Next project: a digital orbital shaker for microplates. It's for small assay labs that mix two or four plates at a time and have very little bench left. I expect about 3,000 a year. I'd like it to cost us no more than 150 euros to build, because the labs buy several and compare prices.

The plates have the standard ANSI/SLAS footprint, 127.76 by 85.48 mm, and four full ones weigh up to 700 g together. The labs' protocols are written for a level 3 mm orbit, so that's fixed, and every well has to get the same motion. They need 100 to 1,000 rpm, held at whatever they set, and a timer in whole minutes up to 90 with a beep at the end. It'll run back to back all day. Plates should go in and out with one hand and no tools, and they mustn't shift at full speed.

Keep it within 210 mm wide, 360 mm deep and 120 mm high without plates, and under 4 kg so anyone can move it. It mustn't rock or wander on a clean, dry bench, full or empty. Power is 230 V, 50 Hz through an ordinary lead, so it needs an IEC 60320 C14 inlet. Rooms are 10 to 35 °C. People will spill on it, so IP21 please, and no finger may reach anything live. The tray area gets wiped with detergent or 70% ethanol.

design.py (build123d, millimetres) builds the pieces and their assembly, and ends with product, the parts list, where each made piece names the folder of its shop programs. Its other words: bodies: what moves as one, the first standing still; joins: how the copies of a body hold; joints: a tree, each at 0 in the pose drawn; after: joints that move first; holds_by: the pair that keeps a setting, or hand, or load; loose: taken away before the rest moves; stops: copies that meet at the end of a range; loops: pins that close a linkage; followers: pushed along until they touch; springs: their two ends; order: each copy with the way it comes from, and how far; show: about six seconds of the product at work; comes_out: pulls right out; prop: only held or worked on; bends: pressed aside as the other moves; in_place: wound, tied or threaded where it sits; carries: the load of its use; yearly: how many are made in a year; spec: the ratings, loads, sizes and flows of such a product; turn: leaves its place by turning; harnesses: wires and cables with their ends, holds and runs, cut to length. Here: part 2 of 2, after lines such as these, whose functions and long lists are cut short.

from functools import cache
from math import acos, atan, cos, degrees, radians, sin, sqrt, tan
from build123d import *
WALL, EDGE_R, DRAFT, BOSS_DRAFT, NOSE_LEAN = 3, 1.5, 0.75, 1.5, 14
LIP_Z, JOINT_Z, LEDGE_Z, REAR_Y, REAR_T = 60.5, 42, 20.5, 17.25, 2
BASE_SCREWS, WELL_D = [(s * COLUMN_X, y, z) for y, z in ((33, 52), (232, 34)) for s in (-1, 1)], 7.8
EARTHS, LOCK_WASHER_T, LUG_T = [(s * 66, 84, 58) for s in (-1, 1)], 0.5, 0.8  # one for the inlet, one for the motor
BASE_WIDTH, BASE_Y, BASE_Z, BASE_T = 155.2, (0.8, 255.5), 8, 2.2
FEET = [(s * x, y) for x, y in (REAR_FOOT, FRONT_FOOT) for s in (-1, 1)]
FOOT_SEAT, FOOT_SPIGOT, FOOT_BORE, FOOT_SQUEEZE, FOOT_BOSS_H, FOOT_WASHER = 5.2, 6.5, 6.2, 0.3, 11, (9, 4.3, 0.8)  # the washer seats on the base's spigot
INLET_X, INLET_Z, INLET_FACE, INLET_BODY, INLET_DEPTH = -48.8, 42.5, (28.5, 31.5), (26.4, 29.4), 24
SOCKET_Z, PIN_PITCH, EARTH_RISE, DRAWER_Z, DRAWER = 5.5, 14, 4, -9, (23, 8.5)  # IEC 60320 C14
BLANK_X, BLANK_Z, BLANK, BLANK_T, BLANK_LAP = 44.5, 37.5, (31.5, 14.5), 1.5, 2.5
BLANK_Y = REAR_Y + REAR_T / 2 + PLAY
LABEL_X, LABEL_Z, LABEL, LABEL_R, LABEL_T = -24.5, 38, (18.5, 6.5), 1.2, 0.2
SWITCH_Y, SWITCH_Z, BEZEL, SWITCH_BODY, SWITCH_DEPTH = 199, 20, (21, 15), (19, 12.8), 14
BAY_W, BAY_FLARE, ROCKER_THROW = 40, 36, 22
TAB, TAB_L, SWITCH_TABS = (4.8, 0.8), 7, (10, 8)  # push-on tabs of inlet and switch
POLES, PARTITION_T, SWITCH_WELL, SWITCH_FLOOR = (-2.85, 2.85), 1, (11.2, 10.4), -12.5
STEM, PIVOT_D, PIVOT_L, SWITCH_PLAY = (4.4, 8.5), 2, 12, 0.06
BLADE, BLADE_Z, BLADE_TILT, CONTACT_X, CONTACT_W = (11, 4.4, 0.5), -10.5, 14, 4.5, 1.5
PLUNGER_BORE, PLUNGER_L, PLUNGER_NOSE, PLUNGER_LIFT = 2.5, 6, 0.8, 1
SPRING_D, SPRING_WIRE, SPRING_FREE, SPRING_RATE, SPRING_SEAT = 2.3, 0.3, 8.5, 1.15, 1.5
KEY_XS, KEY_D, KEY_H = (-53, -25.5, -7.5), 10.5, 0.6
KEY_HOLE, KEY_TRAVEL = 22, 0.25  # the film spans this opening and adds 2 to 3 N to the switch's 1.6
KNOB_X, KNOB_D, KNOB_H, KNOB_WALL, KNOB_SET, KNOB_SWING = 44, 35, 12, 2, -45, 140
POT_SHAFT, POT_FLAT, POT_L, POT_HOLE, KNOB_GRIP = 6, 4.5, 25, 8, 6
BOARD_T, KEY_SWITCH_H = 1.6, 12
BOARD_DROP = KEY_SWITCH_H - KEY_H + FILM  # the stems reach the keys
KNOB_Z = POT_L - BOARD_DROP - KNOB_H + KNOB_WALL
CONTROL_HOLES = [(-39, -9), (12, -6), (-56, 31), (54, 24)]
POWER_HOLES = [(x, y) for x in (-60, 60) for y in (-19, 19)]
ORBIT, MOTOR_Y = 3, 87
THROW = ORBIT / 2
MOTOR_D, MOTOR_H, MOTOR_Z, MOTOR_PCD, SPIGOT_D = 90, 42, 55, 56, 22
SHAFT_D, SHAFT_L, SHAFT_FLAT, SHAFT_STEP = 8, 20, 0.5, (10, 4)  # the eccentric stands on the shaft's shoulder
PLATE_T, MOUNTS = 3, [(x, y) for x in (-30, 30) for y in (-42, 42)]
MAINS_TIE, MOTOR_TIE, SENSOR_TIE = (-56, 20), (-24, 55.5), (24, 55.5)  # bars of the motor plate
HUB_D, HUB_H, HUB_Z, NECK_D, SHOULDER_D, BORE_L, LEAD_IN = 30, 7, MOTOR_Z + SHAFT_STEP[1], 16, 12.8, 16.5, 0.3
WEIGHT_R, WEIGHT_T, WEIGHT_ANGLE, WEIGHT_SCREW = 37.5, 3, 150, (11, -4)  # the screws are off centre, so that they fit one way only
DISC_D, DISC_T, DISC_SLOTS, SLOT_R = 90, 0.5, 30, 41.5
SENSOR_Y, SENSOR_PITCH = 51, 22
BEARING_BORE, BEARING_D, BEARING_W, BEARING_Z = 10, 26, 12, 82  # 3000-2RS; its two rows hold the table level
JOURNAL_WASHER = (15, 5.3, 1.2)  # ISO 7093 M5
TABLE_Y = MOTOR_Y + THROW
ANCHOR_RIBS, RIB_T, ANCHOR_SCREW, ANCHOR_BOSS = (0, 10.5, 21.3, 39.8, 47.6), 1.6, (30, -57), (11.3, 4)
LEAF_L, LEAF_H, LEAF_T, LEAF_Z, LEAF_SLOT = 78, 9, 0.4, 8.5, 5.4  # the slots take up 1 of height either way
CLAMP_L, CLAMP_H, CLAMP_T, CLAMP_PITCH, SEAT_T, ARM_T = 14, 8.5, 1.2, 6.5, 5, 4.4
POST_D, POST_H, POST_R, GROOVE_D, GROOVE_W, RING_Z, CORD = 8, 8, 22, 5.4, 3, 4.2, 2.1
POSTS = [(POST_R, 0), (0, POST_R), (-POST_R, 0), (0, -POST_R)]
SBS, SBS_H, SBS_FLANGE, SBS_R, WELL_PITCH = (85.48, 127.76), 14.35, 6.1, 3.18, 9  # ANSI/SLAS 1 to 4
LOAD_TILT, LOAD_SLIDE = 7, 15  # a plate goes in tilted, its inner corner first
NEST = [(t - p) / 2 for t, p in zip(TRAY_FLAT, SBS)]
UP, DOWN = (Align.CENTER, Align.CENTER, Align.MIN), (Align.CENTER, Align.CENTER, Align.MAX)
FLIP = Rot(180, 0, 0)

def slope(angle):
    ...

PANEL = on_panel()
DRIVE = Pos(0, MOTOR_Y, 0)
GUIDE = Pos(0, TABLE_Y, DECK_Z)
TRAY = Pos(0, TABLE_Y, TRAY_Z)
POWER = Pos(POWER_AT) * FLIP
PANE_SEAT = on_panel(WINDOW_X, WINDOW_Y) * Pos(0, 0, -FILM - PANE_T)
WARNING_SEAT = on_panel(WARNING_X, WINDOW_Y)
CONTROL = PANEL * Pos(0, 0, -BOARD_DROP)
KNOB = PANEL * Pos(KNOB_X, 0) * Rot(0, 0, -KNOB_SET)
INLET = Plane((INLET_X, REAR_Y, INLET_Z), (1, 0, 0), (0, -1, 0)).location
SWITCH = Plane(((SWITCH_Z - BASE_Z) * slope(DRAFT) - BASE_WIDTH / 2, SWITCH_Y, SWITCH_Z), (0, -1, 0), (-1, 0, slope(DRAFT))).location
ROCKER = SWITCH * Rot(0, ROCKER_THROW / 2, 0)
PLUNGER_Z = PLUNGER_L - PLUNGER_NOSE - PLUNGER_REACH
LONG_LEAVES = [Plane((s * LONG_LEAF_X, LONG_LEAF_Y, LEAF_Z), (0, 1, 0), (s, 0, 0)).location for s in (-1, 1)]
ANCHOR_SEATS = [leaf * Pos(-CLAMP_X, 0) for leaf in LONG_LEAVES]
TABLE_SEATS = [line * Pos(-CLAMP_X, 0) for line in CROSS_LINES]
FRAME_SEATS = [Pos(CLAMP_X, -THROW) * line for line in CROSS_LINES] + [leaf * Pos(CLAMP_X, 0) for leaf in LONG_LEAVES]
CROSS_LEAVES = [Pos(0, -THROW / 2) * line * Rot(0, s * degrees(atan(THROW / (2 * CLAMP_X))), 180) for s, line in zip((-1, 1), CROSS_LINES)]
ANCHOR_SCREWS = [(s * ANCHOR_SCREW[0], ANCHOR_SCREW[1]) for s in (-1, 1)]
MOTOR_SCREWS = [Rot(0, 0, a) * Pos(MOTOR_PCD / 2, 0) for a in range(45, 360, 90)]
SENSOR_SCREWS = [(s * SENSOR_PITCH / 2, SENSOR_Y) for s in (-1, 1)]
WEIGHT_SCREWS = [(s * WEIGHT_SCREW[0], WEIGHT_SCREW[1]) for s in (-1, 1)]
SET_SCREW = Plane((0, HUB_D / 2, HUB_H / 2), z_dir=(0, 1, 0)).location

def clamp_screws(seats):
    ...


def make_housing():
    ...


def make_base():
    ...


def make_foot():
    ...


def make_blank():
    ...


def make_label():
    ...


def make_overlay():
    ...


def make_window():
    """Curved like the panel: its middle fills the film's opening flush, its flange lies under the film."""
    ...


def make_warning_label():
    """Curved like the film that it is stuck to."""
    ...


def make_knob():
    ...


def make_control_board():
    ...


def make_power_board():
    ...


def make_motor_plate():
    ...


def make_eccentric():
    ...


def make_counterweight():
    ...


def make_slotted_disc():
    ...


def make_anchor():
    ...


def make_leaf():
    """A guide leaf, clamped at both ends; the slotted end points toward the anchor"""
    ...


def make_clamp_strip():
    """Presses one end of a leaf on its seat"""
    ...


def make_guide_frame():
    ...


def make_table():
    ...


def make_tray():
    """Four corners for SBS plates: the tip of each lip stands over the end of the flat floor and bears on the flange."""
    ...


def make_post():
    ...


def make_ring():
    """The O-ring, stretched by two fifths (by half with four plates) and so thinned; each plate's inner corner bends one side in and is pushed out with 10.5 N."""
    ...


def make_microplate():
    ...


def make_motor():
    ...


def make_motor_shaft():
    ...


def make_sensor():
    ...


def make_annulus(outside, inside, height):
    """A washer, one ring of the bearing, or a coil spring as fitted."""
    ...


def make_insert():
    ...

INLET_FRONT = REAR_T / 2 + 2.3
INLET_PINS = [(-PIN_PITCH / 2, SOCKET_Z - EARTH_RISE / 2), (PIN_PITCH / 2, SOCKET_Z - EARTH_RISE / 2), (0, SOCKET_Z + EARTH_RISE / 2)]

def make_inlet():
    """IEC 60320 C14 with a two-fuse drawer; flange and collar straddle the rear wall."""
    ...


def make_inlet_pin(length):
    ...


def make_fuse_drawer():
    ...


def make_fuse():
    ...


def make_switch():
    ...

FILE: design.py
def make_rocker():
    with BuildPart() as rocker:
        with BuildSketch(Plane.XZ):
            with BuildLine():
                ThreePointArc((-7, 3.4), (0, 2.8), (7, 3.4))
                Polyline((7, 3.4), (7.8, 0), (0, -3), (-7.8, 0), (-7, 3.4))
            make_face()
            Rectangle(*STEM, align=(Align.CENTER, Align.MAX))
        extrude(amount=5.17, both=True)
        # its pivots, and a bore for each spring and plunger
        Cylinder((PIVOT_D - SWITCH_PLAY) / 2, PIVOT_L, rotation=(90, 0, 0))
        with Locations(*[(0, y, SPRING_SEAT) for y in POLES]):
            Cylinder(PLUNGER_BORE / 2, SPRING_SEAT + STEM[1], align=DOWN, mode=Mode.SUBTRACT)
    return rocker.part


def make_plunger():
    """Slides in the rocker's stem, and tips the blade as its greased nose crosses the knife edge"""
    with BuildPart() as plunger:
        Cylinder((PLUNGER_BORE - SWITCH_PLAY) / 2, PLUNGER_L - 2 * PLUNGER_NOSE, align=DOWN)
        Cylinder(PLUNGER_NOSE, PLUNGER_L - PLUNGER_NOSE, align=DOWN)
        with Locations((0, 0, PLUNGER_NOSE - PLUNGER_L)):
            Sphere(PLUNGER_NOSE)
    return plunger.part


def make_contact_blade():
    """A see-saw that lies on the dead rest or on the load contact"""
    with BuildPart() as blade:
        Box(*BLADE, align=UP)
    return blade.part


def make_key_switch():
    with BuildPart() as body:
        Box(6, 6, 3.5, align=UP)
        with Locations((0, 0, 3.5)):
            Hole(1.78, 2 + KEY_TRAVEL)
    return body.part


def make_key_stem():
    with BuildPart() as stem:
        with Locations((0, 0, 1.5)):
            Cylinder(1.75, KEY_SWITCH_H - 1.5, align=UP)
    return stem.part


def make_potentiometer():
    with BuildPart() as pot:
        Box(10, 11, 7, align=UP)
        with Locations((0, 0, 7)):
            Hole(POT_SHAFT / 2 + 0.03, 6)
    return pot.part


def make_pot_shaft():
    with BuildPart() as shaft:
        Cylinder(POT_SHAFT / 2, POT_L - 1, align=UP)
        with Locations((0, -POT_FLAT, POT_L - 1)):
            Box(POT_SHAFT, POT_SHAFT, KNOB_H - 1, align=DOWN, mode=Mode.SUBTRACT)
    return shaft.part


@cache
def make_pan_screw(d, length):
    """ISO 7045, and the like head of a tapping screw."""
    head_d, head_h = {3: (5.6, 2.4), 3.5: (6.6, 2.9), 4: (8, 3.1), 5: (9.5, 3.7)}[d]
    with BuildPart() as screw:
        Cylinder(head_d / 2, head_h, align=UP)
        fillet(screw.faces().sort_by(Axis.Z)[-1].edges(), head_h / 2)
        Cylinder(d / 2, length, align=DOWN)
        with Locations((0, 0, head_h)), PolarLocations(0, 2, angular_range=180):
            Box(d, d / 5, head_h, mode=Mode.SUBTRACT)
    return screw.part


@cache
def make_socket_screw(d, length, head_d, head_h, key, sunk=False):
    """ISO 4762, ISO 7380, ISO 10642 (sunk) and ISO 4026 (no head)."""
    with BuildPart() as screw:
        Cylinder(d / 2, length, align=DOWN)
        if sunk:
            Cone(d / 2, head_d / 2, (head_d - d) / 2, align=DOWN)
        elif head_h:
            Cylinder(head_d / 2, head_h, align=UP)
        with BuildSketch(Plane.XY.offset(head_h)):
            RegularPolygon(key / 2, 6, major_radius=False)
        extrude(amount=-d / 2.5, mode=Mode.SUBTRACT)
    return screw.part


def make_lock_washer():
    """DIN 6797 A for M4, pressed flat."""
    with BuildPart() as washer:
        Cylinder(4, LOCK_WASHER_T, align=UP)
        Hole(2.15)
        with PolarLocations(4, 8):
            Box(1.8, 1.2, 2, mode=Mode.SUBTRACT)
    return washer.part


if __name__ == "__main__":
    leaf, strip, foot, post, weight, plate = make_leaf(), make_clamp_strip(), make_foot(), make_post(), make_counterweight(), make_microplate()
    key_switch, key_stem, fuse, lock_washer = make_key_switch(), make_key_stem(), make_fuse(), make_lock_washer()
    foot_washer, insert = make_annulus(*FOOT_WASHER), make_insert()
    on_plate, on_hub, on_strip = DRIVE * Pos(0, 0, MOTOR_Z + PLATE_T), DRIVE * Pos(0, 0, HUB_Z + HUB_H), Pos(0, 0, LEAF_T + CLAMP_T)
    journal = Pos(0, TABLE_Y, BEARING_Z)
    assembly = Compound(children=[
        Location() * make_housing(),  # Housing-1
        Location() * make_base(),  # Base-1
        *[Pos(x, y, z - BASE_T) * FLIP * make_socket_screw(4, 12, 7, 4, 3) for x, y, z in BASE_SCREWS],  # Base screw
        *[Pos(x, y) * foot for x, y in FEET],  # Foot
        *[Pos(x, y, FOOT_SEAT - FOOT_WASHER[2]) * foot_washer for x, y in FEET],  # Foot washer
        *[Pos(x, y, FOOT_SEAT - FOOT_WASHER[2]) * FLIP * make_pan_screw(3.5, 13) for x, y in FEET],  # Foot screw
        Pos(BLANK_X, BLANK_Y, BLANK_Z) * Rot(90, 0, 0) * make_blank(),  # Blank panel-1
        Pos(LABEL_X, REAR_Y - REAR_T / 2 - (JOINT_Z - LABEL_Z) * slope(DRAFT), LABEL_Z) * Rot(90 - DRAFT, 0, 0) * make_label(),  # Fuse label-1
        INLET * make_inlet(),  # Mains inlet-1
        *[INLET * Pos(x, y, INLET_FRONT - 17) * make_inlet_pin(14) for x, y in INLET_PINS[:2]],  # Inlet pin
        INLET * Pos(*INLET_PINS[2], INLET_FRONT - 17) * make_inlet_pin(16.5),  # Inlet earth pin-1
        INLET * Pos(0, DRAWER_Z, INLET_FRONT) * make_fuse_drawer(),  # Fuse drawer-1
        *[INLET * Pos(x, DRAWER_Z, INLET_FRONT - 2) * fuse for x in (-5.5, 5.5)],  # Fuse
        SWITCH * make_switch(),  # Mains switch-1
        ROCKER * make_rocker(),  # Rocker-1
        *[ROCKER * Pos(0, y, PLUNGER_Z) * make_plunger() for y in POLES],  # Switch plunger
        *[ROCKER * Pos(0, y, PLUNGER_Z) * make_annulus(SPRING_D, SPRING_D - 2 * SPRING_WIRE, SPRING_SEAT - PLUNGER_Z) for y in POLES],  # Switch spring
        *[SWITCH * Pos(0, y, BLADE_Z) * Rot(0, -BLADE_TILT, 0) * make_contact_blade() for y in POLES],  # Contact blade
        *[Pos(seat) * FLIP * lock_washer for seat in EARTHS],  # Earth lock washer
        *[Pos(seat) * FLIP * Pos(0, 0, LOCK_WASHER_T + LUG_T) * make_pan_screw(4, 8) for seat in EARTHS],  # Earth screw
        POWER * make_power_board(),  # Power board-1
        CONTROL * Pos(0, 0, -BOARD_T) * make_control_board(),  # Control board-1
        *[POWER * Pos(x, y, BOARD_T) * make_pan_screw(3, 8) for x, y in POWER_HOLES],  # Board screw
        *[CONTROL * Pos(x, y, -BOARD_T) * FLIP * make_pan_screw(3, 8) for x, y in CONTROL_HOLES],  # Board screw
        *[CONTROL * Pos(x, 0) * key_switch for x in KEY_XS],  # Key switch
        *[CONTROL * Pos(x, 0) * key_stem for x in KEY_XS],  # Key stem
        CONTROL * Pos(KNOB_X, 0) * make_potentiometer(),  # Potentiometer-1
        KNOB * Pos(0, 0, 1 - BOARD_DROP) * make_pot_shaft(),  # Potentiometer shaft-1
        KNOB * Pos(0, 0, KNOB_Z) * make_knob(),  # Knob-1
        PANEL * make_overlay(),  # Overlay-1
        PANE_SEAT * make_window(),  # Display window-1
        WARNING_SEAT * make_warning_label(),  # Warning label-1
        DRIVE * Pos(0, 0, MOTOR_Z) * make_motor(),  # Motor-1
        DRIVE * Pos(0, 0, MOTOR_Z) * make_motor_shaft(),  # Motor shaft-1
        DRIVE * Pos(0, 0, MOTOR_Z) * make_motor_plate(),  # Motor plate-1
        *[on_plate * place * make_socket_screw(4, 8, 7.6, 2.2, 2.5) for place in MOTOR_SCREWS],  # Motor screw
        *[DRIVE * Pos(x, y, MOTOR_Z) * FLIP * make_pan_screw(4, 10) for x, y in MOUNTS],  # Mount screw
        on_plate * make_sensor(),  # Speed sensor-1
        *[on_plate * Pos(x, y, PLATE_T) * make_pan_screw(3, 6) for x, y in SENSOR_SCREWS],  # Sensor screw
        DRIVE * Pos(0, 0, HUB_Z) * make_eccentric(),  # Eccentric-1
        DRIVE * Pos(0, SHAFT_D / 2 - SHAFT_FLAT + 10 - HUB_D / 2, HUB_Z) * SET_SCREW * make_socket_screw(4, 10, 0, 0, 2),  # Set screw-1
        on_hub * make_slotted_disc(),  # Slotted disc-1
        *[on_hub * Pos(0, 0, DISC_T + k * WEIGHT_T) * weight for k in range(2)],  # Counterweight
        *[on_hub * Pos(x, y, DISC_T + 2 * WEIGHT_T) * make_socket_screw(3, 12, 5.7, 1.65, 2) for x, y in WEIGHT_SCREWS],  # Weight screw
        journal * make_annulus(15.6, BEARING_BORE, BEARING_W),  # Bearing inner ring-1
        journal * make_annulus(BEARING_D, 15.66, BEARING_W),  # Bearing outer ring-1
        journal * Pos(0, 0, BEARING_W) * make_annulus(*JOURNAL_WASHER),  # Journal washer-1
        journal * Pos(0, 0, BEARING_W + JOURNAL_WASHER[2]) * make_socket_screw(5, 10, 9.5, 2.75, 3),  # Journal screw-1
        GUIDE * make_anchor(),  # Guide anchor-1
        *[GUIDE * Pos(x, y, ANCHOR_BOSS[1]) * make_pan_screw(5, 12) for x, y in ANCHOR_SCREWS],  # Anchor screw
        *[GUIDE * place * leaf for place in LONG_LEAVES + CROSS_LEAVES],  # Leaf spring
        *[GUIDE * seat * Pos(0, 0, LEAF_T) * strip for seat in TABLE_SEATS + FRAME_SEATS + ANCHOR_SEATS],  # Clamp strip
        *[GUIDE * place * on_strip * make_pan_screw(3, 6) for place in clamp_screws(TABLE_SEATS + FRAME_SEATS + ANCHOR_SEATS)],  # Leaf screw
        *[GUIDE * place * insert for place in clamp_screws(ANCHOR_SEATS)],  # Anchor insert
        GUIDE * make_guide_frame(),  # Guide frame-1
        GUIDE * make_table(),  # Table-1
        TRAY * make_tray(),  # Tray-1
        *[TRAY * Pos(x, y) * post for x, y in POSTS],  # Post
        *[TRAY * Pos(x, y, POST_H) * make_socket_screw(3, 14, 6.72, 0, 2, True) for x, y in POSTS],  # Post screw
        TRAY * Pos(0, 0, RING_Z) * make_ring(),  # Clamping ring-1
        *[TRAY * Pos(s * NEST[0], s * NEST[1]) * plate for s in (1, -1)],  # Microplate
    ])


def copies(name, *numbers):
    """Names of copies: the first n, or those from one number to another."""
    first, last = (1, *numbers)[-2:]
    return [f"{name}-{k}" for k in range(first, last + 1)]


def made(folder, material, finish, **more):
    return {"folder": folder, "material": material, "finish": finish, **more}


def locked(screw, **more):
    return {"bought": f"{screw} with locking patch", **more}


def point(place, *at):
    return [round(v, 3) for v in (place * Pos(*at)).position]


def way(place, *along):
    return [round(v, 5) for v in (place * Pos(*along)).position - place.position]


def put(names, side, travel=30):
    return {"put": [names] if isinstance(names, str) else names, "from": side, "travel": travel}


def clamp(strip, side):
    return [put(f"Clamp strip-{strip}", side), put(copies("Leaf screw", 2 * strip - 1, 2 * strip), side)]


def spades(on, place, z, out, **tabs):
    """Push-on terminals on the 4.8 mm tabs of a bought unit."""
    pins = {name: point(place, x, y, z) for name, (x, y) in tabs.items()}
    return {"on": on, "by": "spade 4.8", "at": [sum(v) / len(pins) for v in zip(*pins.values())], "out": out, "pins": pins}


def switch_tabs(side):
    x, y = side * SWITCH_TABS[0] / 2, SWITCH_TABS[1] / 2
    return spades("Mains switch-1", SWITCH, -SWITCH_DEPTH - 1, way(SWITCH, 0, 0, -1), L=(x, y), N=(x, -y))


def earth_ring(k):
    return {"on": f"Earth screw-{k}", "by": "ring M4", "at": point(Pos(EARTHS[k - 1]), 0, 0, -LOCK_WASHER_T), "out": [0, -1, 0], "row": BELOW}


def motor_leads(angle, z):
    place = DRIVE * Rot(0, 0, angle)
    return {"on": "Motor-1", "by": "lead", "at": point(place, MOTOR_D / 2, 0, z), "out": way(place, 1, 0, 0), "row": way(place, 0, 1, 0), "pitch": 2.5}


def tie(bar, along):
    return {"tie": "Motor plate-1", "at": point(DRIVE, *bar, MOTOR_Z - 3), "along": along}


def act(name, joint, start, end, grip, at, by, curve):
    return {"act": name, "joint": joint, "from": start, "to": end, "grip": grip, "at": at, "hold": "Housing-1", "by": by, "curve": curve, "source": "worked"}


Z, BELOW, LEFT, RIGHT, REAR, FRONT = [0, 0, 1], [0, 0, -1], [-1, 0, 0], [1, 0, 0], [0, -1, 0], [0, 1, 0]
PLATE_CORNER = [n - p / 2 + SBS_R * (1 - sqrt(0.5)) for n, p in zip(NEST, SBS)]
PLATE_GRIP = point(TRAY, NEST[0] + SBS[0] / 2 - 1.8, NEST[1], SBS_H - 3)
PLATE_HELD = ["Clamping ring-1", ["Clamping ring-1", "Microplate-1"], ["Microplate-1", "Tray-1"]]
CLICKS = [[f"Switch plunger-{k}", f"Contact blade-{k}"] for k in (1, 2)]
KEY_HELD = ["embossed key of the film", "dome of the bought switch"]
KEY_CURVE = [[0, 1.2], [-0.12, 3.9], [-0.2, 3.5], [-KEY_TRAVEL, 4.6]]
TAB_ROOT = INLET_FRONT - INLET_DEPTH - 1
LINK = {"+5V": "red", "GND": "black", "FIRE": "orange", "ZERO": "yellow", "TACH": "white"}
WINDINGS = {"MOTOR": "blue", "FUSED": "black", "AUX": "brown"}  # common, main and auxiliary; the run capacitor is on the power board
HARNESSES = [
    {"name": "Mains", "after": "Earth screw-2",
     "ends": {"inlet": spades("Mains inlet-1", INLET, TAB_ROOT, [0, 1, 0], L=INLET_PINS[0], N=INLET_PINS[1]), "switch": switch_tabs(-1)},
     "holds": {"tie": tie(MAINS_TIE, [0, 1, 0])},
     "runs": [{"via": ["inlet", 60, "tie", 150, [-52, 150, 20], [-15, 170, 22], [-12, 200, 20], "switch"], "cover": "sleeve"}],
     "wires": [["L", "inlet.L", "switch.L", "0.75 mm2 brown", 0.3], ["N", "inlet.N", "switch.N", "0.75 mm2 blue", 0.3]]},
    {"name": "Switched mains", "after": "Earth screw-2",
     "ends": {"switch": switch_tabs(1), "board": {"board": "Power board-1", "ref": "J1"}},
     "runs": [{"via": ["switch", 100, [-20, 205, 26], [-35, 225, 30], "board"], "cover": "sleeve"}],
     "wires": [["L", "switch.L", "board.1", "0.75 mm2 brown", 0.3], ["N", "switch.N", "board.2", "0.75 mm2 blue", 0.3]]},
    {"name": "Earth", "after": "Earth screw-2",
     "ends": {"inlet": spades("Mains inlet-1", INLET, TAB_ROOT, [0, 1, 0], PE=INLET_PINS[2]), "stud": earth_ring(1)},
     "runs": [["inlet", 35, "stud"]],
     "wires": [["PE", "inlet.PE", "stud.1", "0.75 mm2 green-yellow"]]},
    {"name": "Motor earth", "after": "Earth screw-2",
     "ends": {"motor": motor_leads(-40, 30), "stud": earth_ring(2)},
     "runs": [["motor", 55, "stud"]],
     "wires": [["PE", "motor.1", "stud.1", "0.75 mm2 green-yellow"]]},
    {"name": "Motor", "after": "Earth screw-2",
     "ends": {"motor": motor_leads(70, 30), "board": {"board": "Power board-1", "ref": "J2"}},
     "holds": {"tie": tie(MOTOR_TIE, [-1, 0, 0])},
     "runs": [["motor", 60, "tie", 32, "board"]],
     "wires": [[net, f"motor.{k}", f"board.{k}", f"0.5 mm2 {colour}", 0.3] for k, (net, colour) in enumerate(WINDINGS.items(), 1)]},
    {"name": "Speed", "after": "Earth screw-2",
     "ends": {"sensor": {"on": "Speed sensor-1", "by": "lead", "at": point(DRIVE, 0, SENSOR_Y + 4, HUB_Z + HUB_H - 2), "out": [0, 1, 0], "row": [1, 0, 0], "pitch": 1.2},
              "board": {"board": "Power board-1", "ref": "J4"}},
     "holds": {"tie": tie(SENSOR_TIE, [1, 0, 0])},
     "runs": [{"via": ["sensor", 34, [6, 148, 56], "tie", 55, [44, 143, 30], "board"], "cover": "sleeve"}],
     "wires": [[net, f"sensor.{k}", f"board.{k}", f"AWG26 {LINK[net]}", 0.02] for k, net in enumerate(("+5V", "GND", "TACH"), 1)]},
    {"name": "Panel", "after": "Earth screw-2",
     "ends": {"power": {"board": "Power board-1", "ref": "J3"}, "panel": {"board": "Control board-1", "ref": "J1"}},
     "runs": [["power", 60, "panel"]],
     "wires": [[net, f"power.{k}", f"panel.{k}", f"AWG26 {colour}", 0.1] for k, (net, colour) in enumerate(LINK.items(), 1)]}]

BLUE = "#2f56b8"
NORMAL = [round(v, 5) for v in Plane(PANEL).z_dir]
MOTOR = "4-pole capacitor-run induction motor 230 V 35 W, 13.2 W out, with preloaded ball bearings, thermal cut-out, three leads and an earth lead"
BEARING_UNIT = "sealed double-row angular contact ball bearing 3000-2RS, 10 x 26 x 12"
INLET_UNIT = "IEC 60320 C14 inlet 250 V 10 A with two-fuse drawer"
SWITCH_UNIT = f"two-pole rocker switch 250 V 6 A, 21 x 15, 5 N, with two compression springs of wire {SPRING_WIRE}, free length {SPRING_FREE}, {SPRING_RATE} N/mm"
KEY_UNIT = "tactile switch 6 x 6 x 12, 1.6 N"
POT_UNIT = "9 mm rotary potentiometer 10k linear, 280 degrees, 6 mm flatted shaft 25 long"
CENTRE, BEHIND = [0, TABLE_Y, BEARING_Z + BEARING_W / 2], [-v for v in NORMAL]

product = {
    "name": "Digital microplate shaker",
    "yearly": 3000,
    "pieces": {
        "Housing": made("housing", "aluminium A380", f"{BLUE} paint"),
        "Base": made("base", "PA6-GF30 V0", "#232427 plastic"),
        "Foot": made("foot", "rubber NBR", "black rubber"),
        "Blank panel": made("blank_panel", "ABS V0", "#3a6cc4 plastic"),
        "Fuse label": made("fuse_label", "PET", "white plastic"),
        "Warning label": made("warning_label", "PET", "#f4c21f plastic", flexible=True),  # "Keep well back from bench edge. After a spill stop, dry bench and feet."
        "Overlay": made("overlay", "PET", "#3a4fc6 plastic", flexible=True),
        "Display window": made("display_window", "PC", "#2a0c12 plastic"),  # a dark red filter that the digits shine through
        "Knob": made("knob", "ABS", "#3f66c0 plastic"),
        "Control board": made("control_board", "FR4", "green plastic"),
        "Power board": made("power_board", "FR4", "green plastic"),
        "Motor plate": made("motor_plate", "mild steel S235", "zinc steel"),
        "Eccentric": made("eccentric", "free-cutting steel 11SMnPb30", "blackened steel"),
        "Counterweight": made("counterweight", "mild steel S235", "zinc steel"),
        "Slotted disc": made("slotted_disc", "stainless steel 304", "stainless steel"),
        "Guide anchor": made("guide_anchor", "PBT-GF30", "#ddd0c2 plastic"),
        "Leaf spring": made("leaf_spring", "stainless spring steel 301", "stainless steel", flexible=True),
        "Clamp strip": made("clamp_strip", "stainless steel 304", "stainless steel"),
        "Guide frame": made("guide_frame", "aluminium A380", "aluminium"),
        "Table": made("table", "aluminium A380", "#8d8b8c paint"),
        "Tray": made("tray", "aluminium 5052-H32", "aluminium"),
        "Post": made("post", "aluminium 6061-T6", "aluminium"),
        "Clamping ring": {"bought": "silicone O-ring 35 x 2.5, 70 Shore A, stretched to push 10.5 N on each plate", "material": "silicone", "finish": "#f0601c rubber", "grams": 0.7},
        "Microplate": {"bought": "96-well SBS microplate, filled", "material": "PS", "finish": "#e9eef0 plastic", "grams": 75, "prop": True},
        "Motor": {"bought": MOTOR, "material": "steel", "finish": "zinc steel", "grams": 1170,
                  "threads": [{"male": False, "d": 4, "pitch": 0.7, "from": point(p, 0, 0, 0), "to": point(p, 0, 0, -8)} for p in MOTOR_SCREWS]},
        "Motor shaft": {"bought": MOTOR, "material": "steel", "finish": "steel", "grams": 27},
        "Speed sensor": {"bought": "slotted optical switch 5 V with leads", "material": "PC", "finish": "black plastic", "grams": 3},
        "Mains inlet": {"bought": INLET_UNIT, "material": "PA6", "finish": "#141519 plastic", "grams": 14},
        "Inlet pin": {"bought": INLET_UNIT, "material": "brass", "finish": "nickel", "grams": 1},
        "Inlet earth pin": {"bought": INLET_UNIT, "material": "brass", "finish": "nickel", "grams": 1},
        "Fuse drawer": {"bought": INLET_UNIT, "material": "PA6", "finish": "#1d1f24 plastic", "grams": 3},
        "Fuse": {"bought": "cartridge fuse 5 x 20, T4A 250 V", "material": "glass", "finish": "clear", "grams": 1},

        "Mains switch": {"bought": SWITCH_UNIT, "material": "PA6", "finish": "black plastic", "grams": 5},
        "Rocker": {"bought": SWITCH_UNIT, "material": "PA6", "finish": "black plastic", "grams": 1},
        "Switch plunger": {"bought": SWITCH_UNIT, "material": "PA6", "finish": "white plastic", "grams": 0.03},
        "Switch spring": {"bought": SWITCH_UNIT, "material": "spring steel", "finish": "steel", "grams": 0.04},
        "Contact blade": {"bought": SWITCH_UNIT, "material": "brass", "finish": "silver", "grams": 0.2},
        "Key switch": {"bought": KEY_UNIT, "material": "PA6", "finish": "black plastic", "grams": 0.3},
        "Key stem": {"bought": KEY_UNIT, "material": "PA6", "finish": "black plastic", "grams": 0.1},
        "Potentiometer": {"bought": POT_UNIT, "material": "PA6", "finish": "green plastic", "grams": 3},
        "Potentiometer shaft": {"bought": POT_UNIT, "material": "PA6", "finish": "black plastic", "grams": 1},
        "Bearing inner ring": {"bought": BEARING_UNIT, "material": "bearing steel 100Cr6", "finish": "steel", "grams": 8},
        "Bearing outer ring": {"bought": BEARING_UNIT, "material": "bearing steel 100Cr6", "finish": "steel", "grams": 16},
        "Journal washer": {"bought": "large washer ISO 7093 M5", "material": "steel", "finish": "zinc steel", "grams": 1.5},
        "Anchor insert": {"bought": "INSERT M3x4"},
        "Foot washer": {"bought": "ISO7089 M4"},
        "Foot screw": {"bought": "TAPPING 3.5x13"},
        "Earth screw": {"bought": "ISO7045 M4x8"},
        "Earth lock washer": {"bought": "toothed lock washer DIN 6797 A M4", "material": "steel", "finish": "zinc steel", "grams": 0.1},
        "Base screw": locked("ISO4762 M4x12"),
        "Board screw": locked("ISO7045 M3x8"),
        "Motor screw": locked("ISO7380 M4x8"),
        "Mount screw": locked("ISO7045 M4x10"),
        "Sensor screw": locked("ISO7045 M3x6"),
        "Set screw": locked("ISO4026 M4x10"),
        "Weight screw": locked("ISO7380 M3x12"),
        "Journal screw": locked("ISO7380 M5x10"),
        "Anchor screw": locked("ISO7045 M5x12", finish="stainless steel"),
        "Leaf screw": locked("ISO7045 M3x6"),
        "Post screw": locked("ISO10642 M3x14", finish="stainless steel")},
    "bodies": {
        "frame": ["Housing-1"],
        "crank": ["Motor shaft-1", "Eccentric-1", "Set screw-1", "Slotted disc-1", *copies("Counterweight", 2), *copies("Weight screw", 2), "Bearing inner ring-1", "Journal washer-1", "Journal screw-1"],
        "guide frame": ["Guide frame-1", *copies("Leaf spring", 3, 4), *copies("Clamp strip", 3, 6), *copies("Leaf screw", 5, 12)],
        "table": ["Table-1", "Bearing outer ring-1", *copies("Clamp strip", 2), *copies("Leaf screw", 4), "Tray-1", *copies("Post", 4), *copies("Post screw", 4), "Clamping ring-1"],
        **{f"plate {k}": [f"Microplate-{k}"] for k in (1, 2)},
        **{f"key {k}": [f"Key stem-{k}"] for k in (1, 2, 3)},
        "knob": ["Knob-1", "Potentiometer shaft-1"],
        "rocker": ["Rocker-1", *copies("Switch spring", 2)],
        "plungers": copies("Switch plunger", 2),
        "blades": copies("Contact blade", 2),
        "fuse drawer": ["Fuse drawer-1", *copies("Fuse", 2)]},
    "joins": [  # retaining compound in the bearing seat; film, pane and labels are self-adhesive
        ["Bearing outer ring-1", "Table-1", "glue"], ["Knob-1", "Potentiometer shaft-1", "press"],
        ["Overlay-1", "Housing-1", "glue"], ["Display window-1", "Housing-1", "glue"], ["Overlay-1", "Display window-1", "glue"], ["Fuse label-1", "Base-1", "glue"], ["Warning label-1", "Overlay-1", "glue"],
        ["Mains switch-1", "Base-1", "snap"], *[[insert, "Guide anchor-1", "press"] for insert in copies("Anchor insert", 4)],
        *[[part, "Control board-1", "solder"] for part in (*copies("Key switch", 3), "Potentiometer-1")]],
    "joints": [
        {"name": "motor", "type": "hinge", "on": "frame", "moves": "crank", "at": [0, MOTOR_Y, MOTOR_Z], "axis": Z},
        # sway and surge are the flexing of the two pairs of leaves; nothing slides, and the crank sets their ends
        {"name": "sway", "type": "slide", "on": "frame", "moves": "guide frame", "at": CENTRE, "axis": [1, 0, 0], "range": [-THROW, THROW]},
        {"name": "surge", "type": "slide", "on": "guide frame", "moves": "table", "at": CENTRE, "axis": [0, 1, 0], "range": [-ORBIT, 0]},
        # a plate tilts about its inner corner until it clears the lips, and is drawn out over them along its diagonal
        *[{"name": f"plate {k}", "type": "turn-slide", "on": "table", "moves": f"plate {k}", "at": point(TRAY, s * PLATE_CORNER[0], s * PLATE_CORNER[1], 0),
           "axis": [s, s, sqrt(2) * slope(LOAD_TILT)], "about": [s, -s, 0], "range": {"slide": [0, LOAD_SLIDE], "turn": [0, LOAD_TILT]}, "after": {f"plate {k}.turn": LOAD_TILT}, "loose": True} for k, s in ((1, 1), (2, -1))],
        *[{"name": f"key {k}", "type": "slide", "on": "frame", "moves": f"key {k}", "at": point(CONTROL, x, 0, 2), "axis": NORMAL, "range": [-KEY_TRAVEL, 0]} for k, x in enumerate(KEY_XS, 1)],
        {"name": "speed", "type": "hinge", "on": "frame", "moves": "knob", "at": point(CONTROL, KNOB_X, 0, 4), "axis": [-v for v in NORMAL], "range": [-KNOB_SWING - KNOB_SET, KNOB_SWING - KNOB_SET], "holds_by": ["Potentiometer-1", "Potentiometer shaft-1"]},
        {"name": "power", "type": "hinge", "on": "frame", "moves": "rocker", "at": point(SWITCH, 0, 0, 0), "axis": way(SWITCH, 0, -1, 0), "range": [0, ROCKER_THROW], "holds_by": ["Switch plunger-1", "Contact blade-1"]},
        {"name": "plungers", "type": "slide", "on": "rocker", "moves": "plungers", "at": point(ROCKER, 0, POLES[0], PLUNGER_Z), "axis": way(ROCKER, 0, 0, 1), "range": [0, PLUNGER_LIFT]},
        {"name": "blades", "type": "hinge", "on": "frame", "moves": "blades", "at": point(SWITCH, 0, POLES[0], BLADE_Z), "axis": way(SWITCH, 0, 1, 0), "range": [0, 2 * BLADE_TILT]},
        {"name": "fuses", "type": "slide", "on": "frame", "moves": "fuse drawer", "at": point(INLET, 0, DRAWER_Z, 0), "axis": [0, -1, 0], "range": [0, 25], "comes_out": True, "holds_by": ["Mains inlet-1", "Fuse drawer-1"]}],
    "stops": [{"joint": "power", "at": at, "between": ["Rocker-1", "Mains switch-1"]} for at in (0, ROCKER_THROW)],
    "followers": [{"joint": "plungers", "between": CLICKS[0], "toward": -1}, {"joint": "blades", "between": CLICKS[0][::-1], "toward": 1}],
    "springs": [{"copy": f"Switch spring-{k}", "from": ["plungers", point(ROCKER, 0, y, PLUNGER_Z)], "to": ["rocker", point(ROCKER, 0, y, SPRING_SEAT)]} for k, y in enumerate(POLES, 1)],
    "loops": [{"between": ["table", "crank"], "at": CENTRE, "axis": Z}],
    "bends": [*[[leaf, "Guide frame-1"] for leaf in copies("Leaf spring", 2)],
              *[[f"Leaf spring-{k + 2}", seat] for k in (1, 2) for seat in ("Table-1", "Guide frame-1", f"Clamp strip-{k}", f"Clamp strip-{k + 2}")],
              *[["Clamping ring-1", plate] for plate in copies("Microplate", 2)]],
    "order": [
        {"put": ["Housing-1"]},
        {"group": "drive", "steps": [
            {"put": ["Motor-1", "Motor shaft-1"]}, put("Motor plate-1", Z), put(copies("Motor screw", 4), Z), put("Eccentric-1", Z), put("Set screw-1", [0, 1, 0], 60),
            put("Slotted disc-1", Z), put("Counterweight-1", Z), put("Counterweight-2", Z), put(copies("Weight screw", 2), Z),
            put("Speed sensor-1", [0, 1, 0]), put(copies("Sensor screw", 2), Z)]},
        put("@drive", BELOW, 90), put(copies("Mount screw", 4), BELOW, 60),
        {"group": "anchor", "steps": [{"put": ["Guide anchor-1"]}, put(copies("Anchor insert", 2), LEFT), put(copies("Anchor insert", 3, 4), RIGHT)]},
        put("@anchor", Z), put(copies("Anchor screw", 2), Z),
        {"group": "guide", "steps": [  # each leaf is pushed against its ledge while it is clamped
            {"put": ["Table-1"]}, put(["Bearing outer ring-1", "Bearing inner ring-1"], BELOW),
            put("Leaf spring-3", REAR), *clamp(1, REAR), put("Leaf spring-4", FRONT), *clamp(2, FRONT),
            put("Guide frame-1", BELOW), *clamp(3, REAR),
            {"put": ["Clamp strip-4"], "path": [[0, 1, 0], [40, 0, 0]]}, put(copies("Leaf screw", 7, 8), FRONT),
            put("Leaf spring-1", LEFT), *clamp(5, LEFT), put("Leaf spring-2", RIGHT), *clamp(6, RIGHT)]},
        # a bar in the eccentric's tommy hole bears on a boss of the housing while the journal screw is tightened
        put("@guide", Z), put("Journal washer-1", Z), put("Journal screw-1", Z),
        # the long leaves are clamped to the anchor last, at the height that the bearing gives them
        *clamp(7, LEFT), *clamp(8, RIGHT),
        {"group": "panel", "steps": [
            {"put": ["Control board-1"]}, put(copies("Key switch", 3) + copies("Key stem", 3), NORMAL), put(["Potentiometer-1", "Potentiometer shaft-1"], NORMAL)]},
        put("@panel", BEHIND, 70), put(copies("Board screw", 5, 8), BEHIND, 50),
        put("Display window-1", NORMAL), put("Overlay-1", NORMAL), put("Warning label-1", NORMAL), put("Knob-1", NORMAL),
        put("Power board-1", BELOW, 50), put(copies("Board screw", 4), BELOW, 50),
        {"group": "inlet", "steps": [{"put": ["Mains inlet-1", *copies("Inlet pin", 2), "Inlet earth pin-1"]}]},
        put("@inlet", BELOW, 60), put(copies("Earth lock washer", 2), BELOW, 60), put(copies("Earth screw", 2), BELOW, 60),
        {"group": "base", "steps": [
            {"put": ["Base-1"]}, put("Blank panel-1", Z), put("Fuse label-1", REAR),
            put(["Mains switch-1", "Rocker-1", *copies("Switch plunger", 2), *copies("Switch spring", 2), *copies("Contact blade", 2)], way(SWITCH, 0, 0, 1)),
            put(copies("Foot", 4), BELOW), put(copies("Foot washer", 4), BELOW), put(copies("Foot screw", 4), BELOW)]},
        put("@base", BELOW, 50), put(copies("Base screw", 4), BELOW, 60),
        {"group": "fuses", "steps": [{"put": ["Fuse drawer-1"]}, put(copies("Fuse", 2), [0, 1, 0])]}, put("@fuses", [0, -1, 0], 45),
        put("Tray-1", Z), put(copies("Post", 4), Z), put(copies("Post screw", 4), Z),
        {"put": ["Clamping ring-1"], "in_place": "opened"},  # stretched open and let into the posts' grooves
        put(copies("Microplate", 2), Z)],  # each plate goes in by its joint's way, corner first into the ring
    "harnesses": HARNESSES,
    "carries": [{"on": ["Tray-1"], "newtons": 10}],
    "spec": {
        "size": [185, 320, None], "grams": 3200, "volts": 230, "watts": 45, "ip": 21, "rpm": 1100, "range_c": [5, 40],
        "mates": [["Microplate-1", "SBS plate"], ["Microplate-1", "wells 96"]], "meets": ["water", "ethanol"],
        "wetted": ["Tray-1", *copies("Post", 4), "Clamping ring-1"],  # by spills and wiping only; the sample stays in the plates
        "work": [{"drive": "motor", "by": "motor", "out": joint, "travel": ORBIT, "newtons": 23, "rated": 115} for joint in ("sway", "surge")],
        "acts": [
            act("plate in nest", "plate 1.slide", LOAD_SLIDE, 0, "Microplate-1", PLATE_GRIP, PLATE_HELD, [[LOAD_SLIDE, 0.3], [11.6, 0.3], [5, 6.5], [0, 11.2]]),
            # the hand holds the plate in against the ring while it sinks, so it passes the lips without rubbing
            act("lower the plate behind the lips", "plate 1.turn", LOAD_TILT, 0, "Microplate-1", PLATE_GRIP, PLATE_HELD, [[LOAD_TILT, -0.9], [0, -0.9]]),
            act("switch on", "power", 0, ROCKER_THROW, "Rocker-1", point(SWITCH, -6, 0, 4.4), [*copies("Switch spring", 2), *CLICKS], [[0, 5], [9, 4.1], [10, -0.4], [21, -1.8], [ROCKER_THROW, 3]]),
            # the finger presses the film's key, which lies on the stem
            act("key press", "key 2", 0, -KEY_TRAVEL, "Key stem-2", point(PANEL, KEY_XS[1], 0, KEY_H), KEY_HELD, KEY_CURVE),
            act("set the speed", "speed", 0, KNOB_SWING - KNOB_SET, "Knob-1", point(KNOB, KNOB_D / 2 - 0.3, 0, KNOB_Z + KNOB_H / 2), ["wiper and grease"], [[0, 12], [3, 10], [180, 10], [KNOB_SWING - KNOB_SET, 40]]),
            act("start or stop", "key 1", 0, -KEY_TRAVEL, "Key stem-1", point(PANEL, KEY_XS[0], 0, KEY_H), KEY_HELD, KEY_CURVE),
            act("plate out of nest", "plate 1.turn", 0, LOAD_TILT, "Microplate-1", PLATE_GRIP, PLATE_HELD, [[0, 4.5], [2, 4], [4, 0.9], [LOAD_TILT, 0.9]])]},
    "show": [{"move": {"power": ROCKER_THROW}, "seconds": 0.5}, {"light": True, "seconds": 0.5}, {"move": {"speed": 75}, "seconds": 1},
             {"move": {"key 1": -KEY_TRAVEL}, "seconds": 0.25}, {"move": {"key 1": 0}, "seconds": 0.25}, {"move": {"motor": 2880}, "seconds": 4, "steady": True}],
}
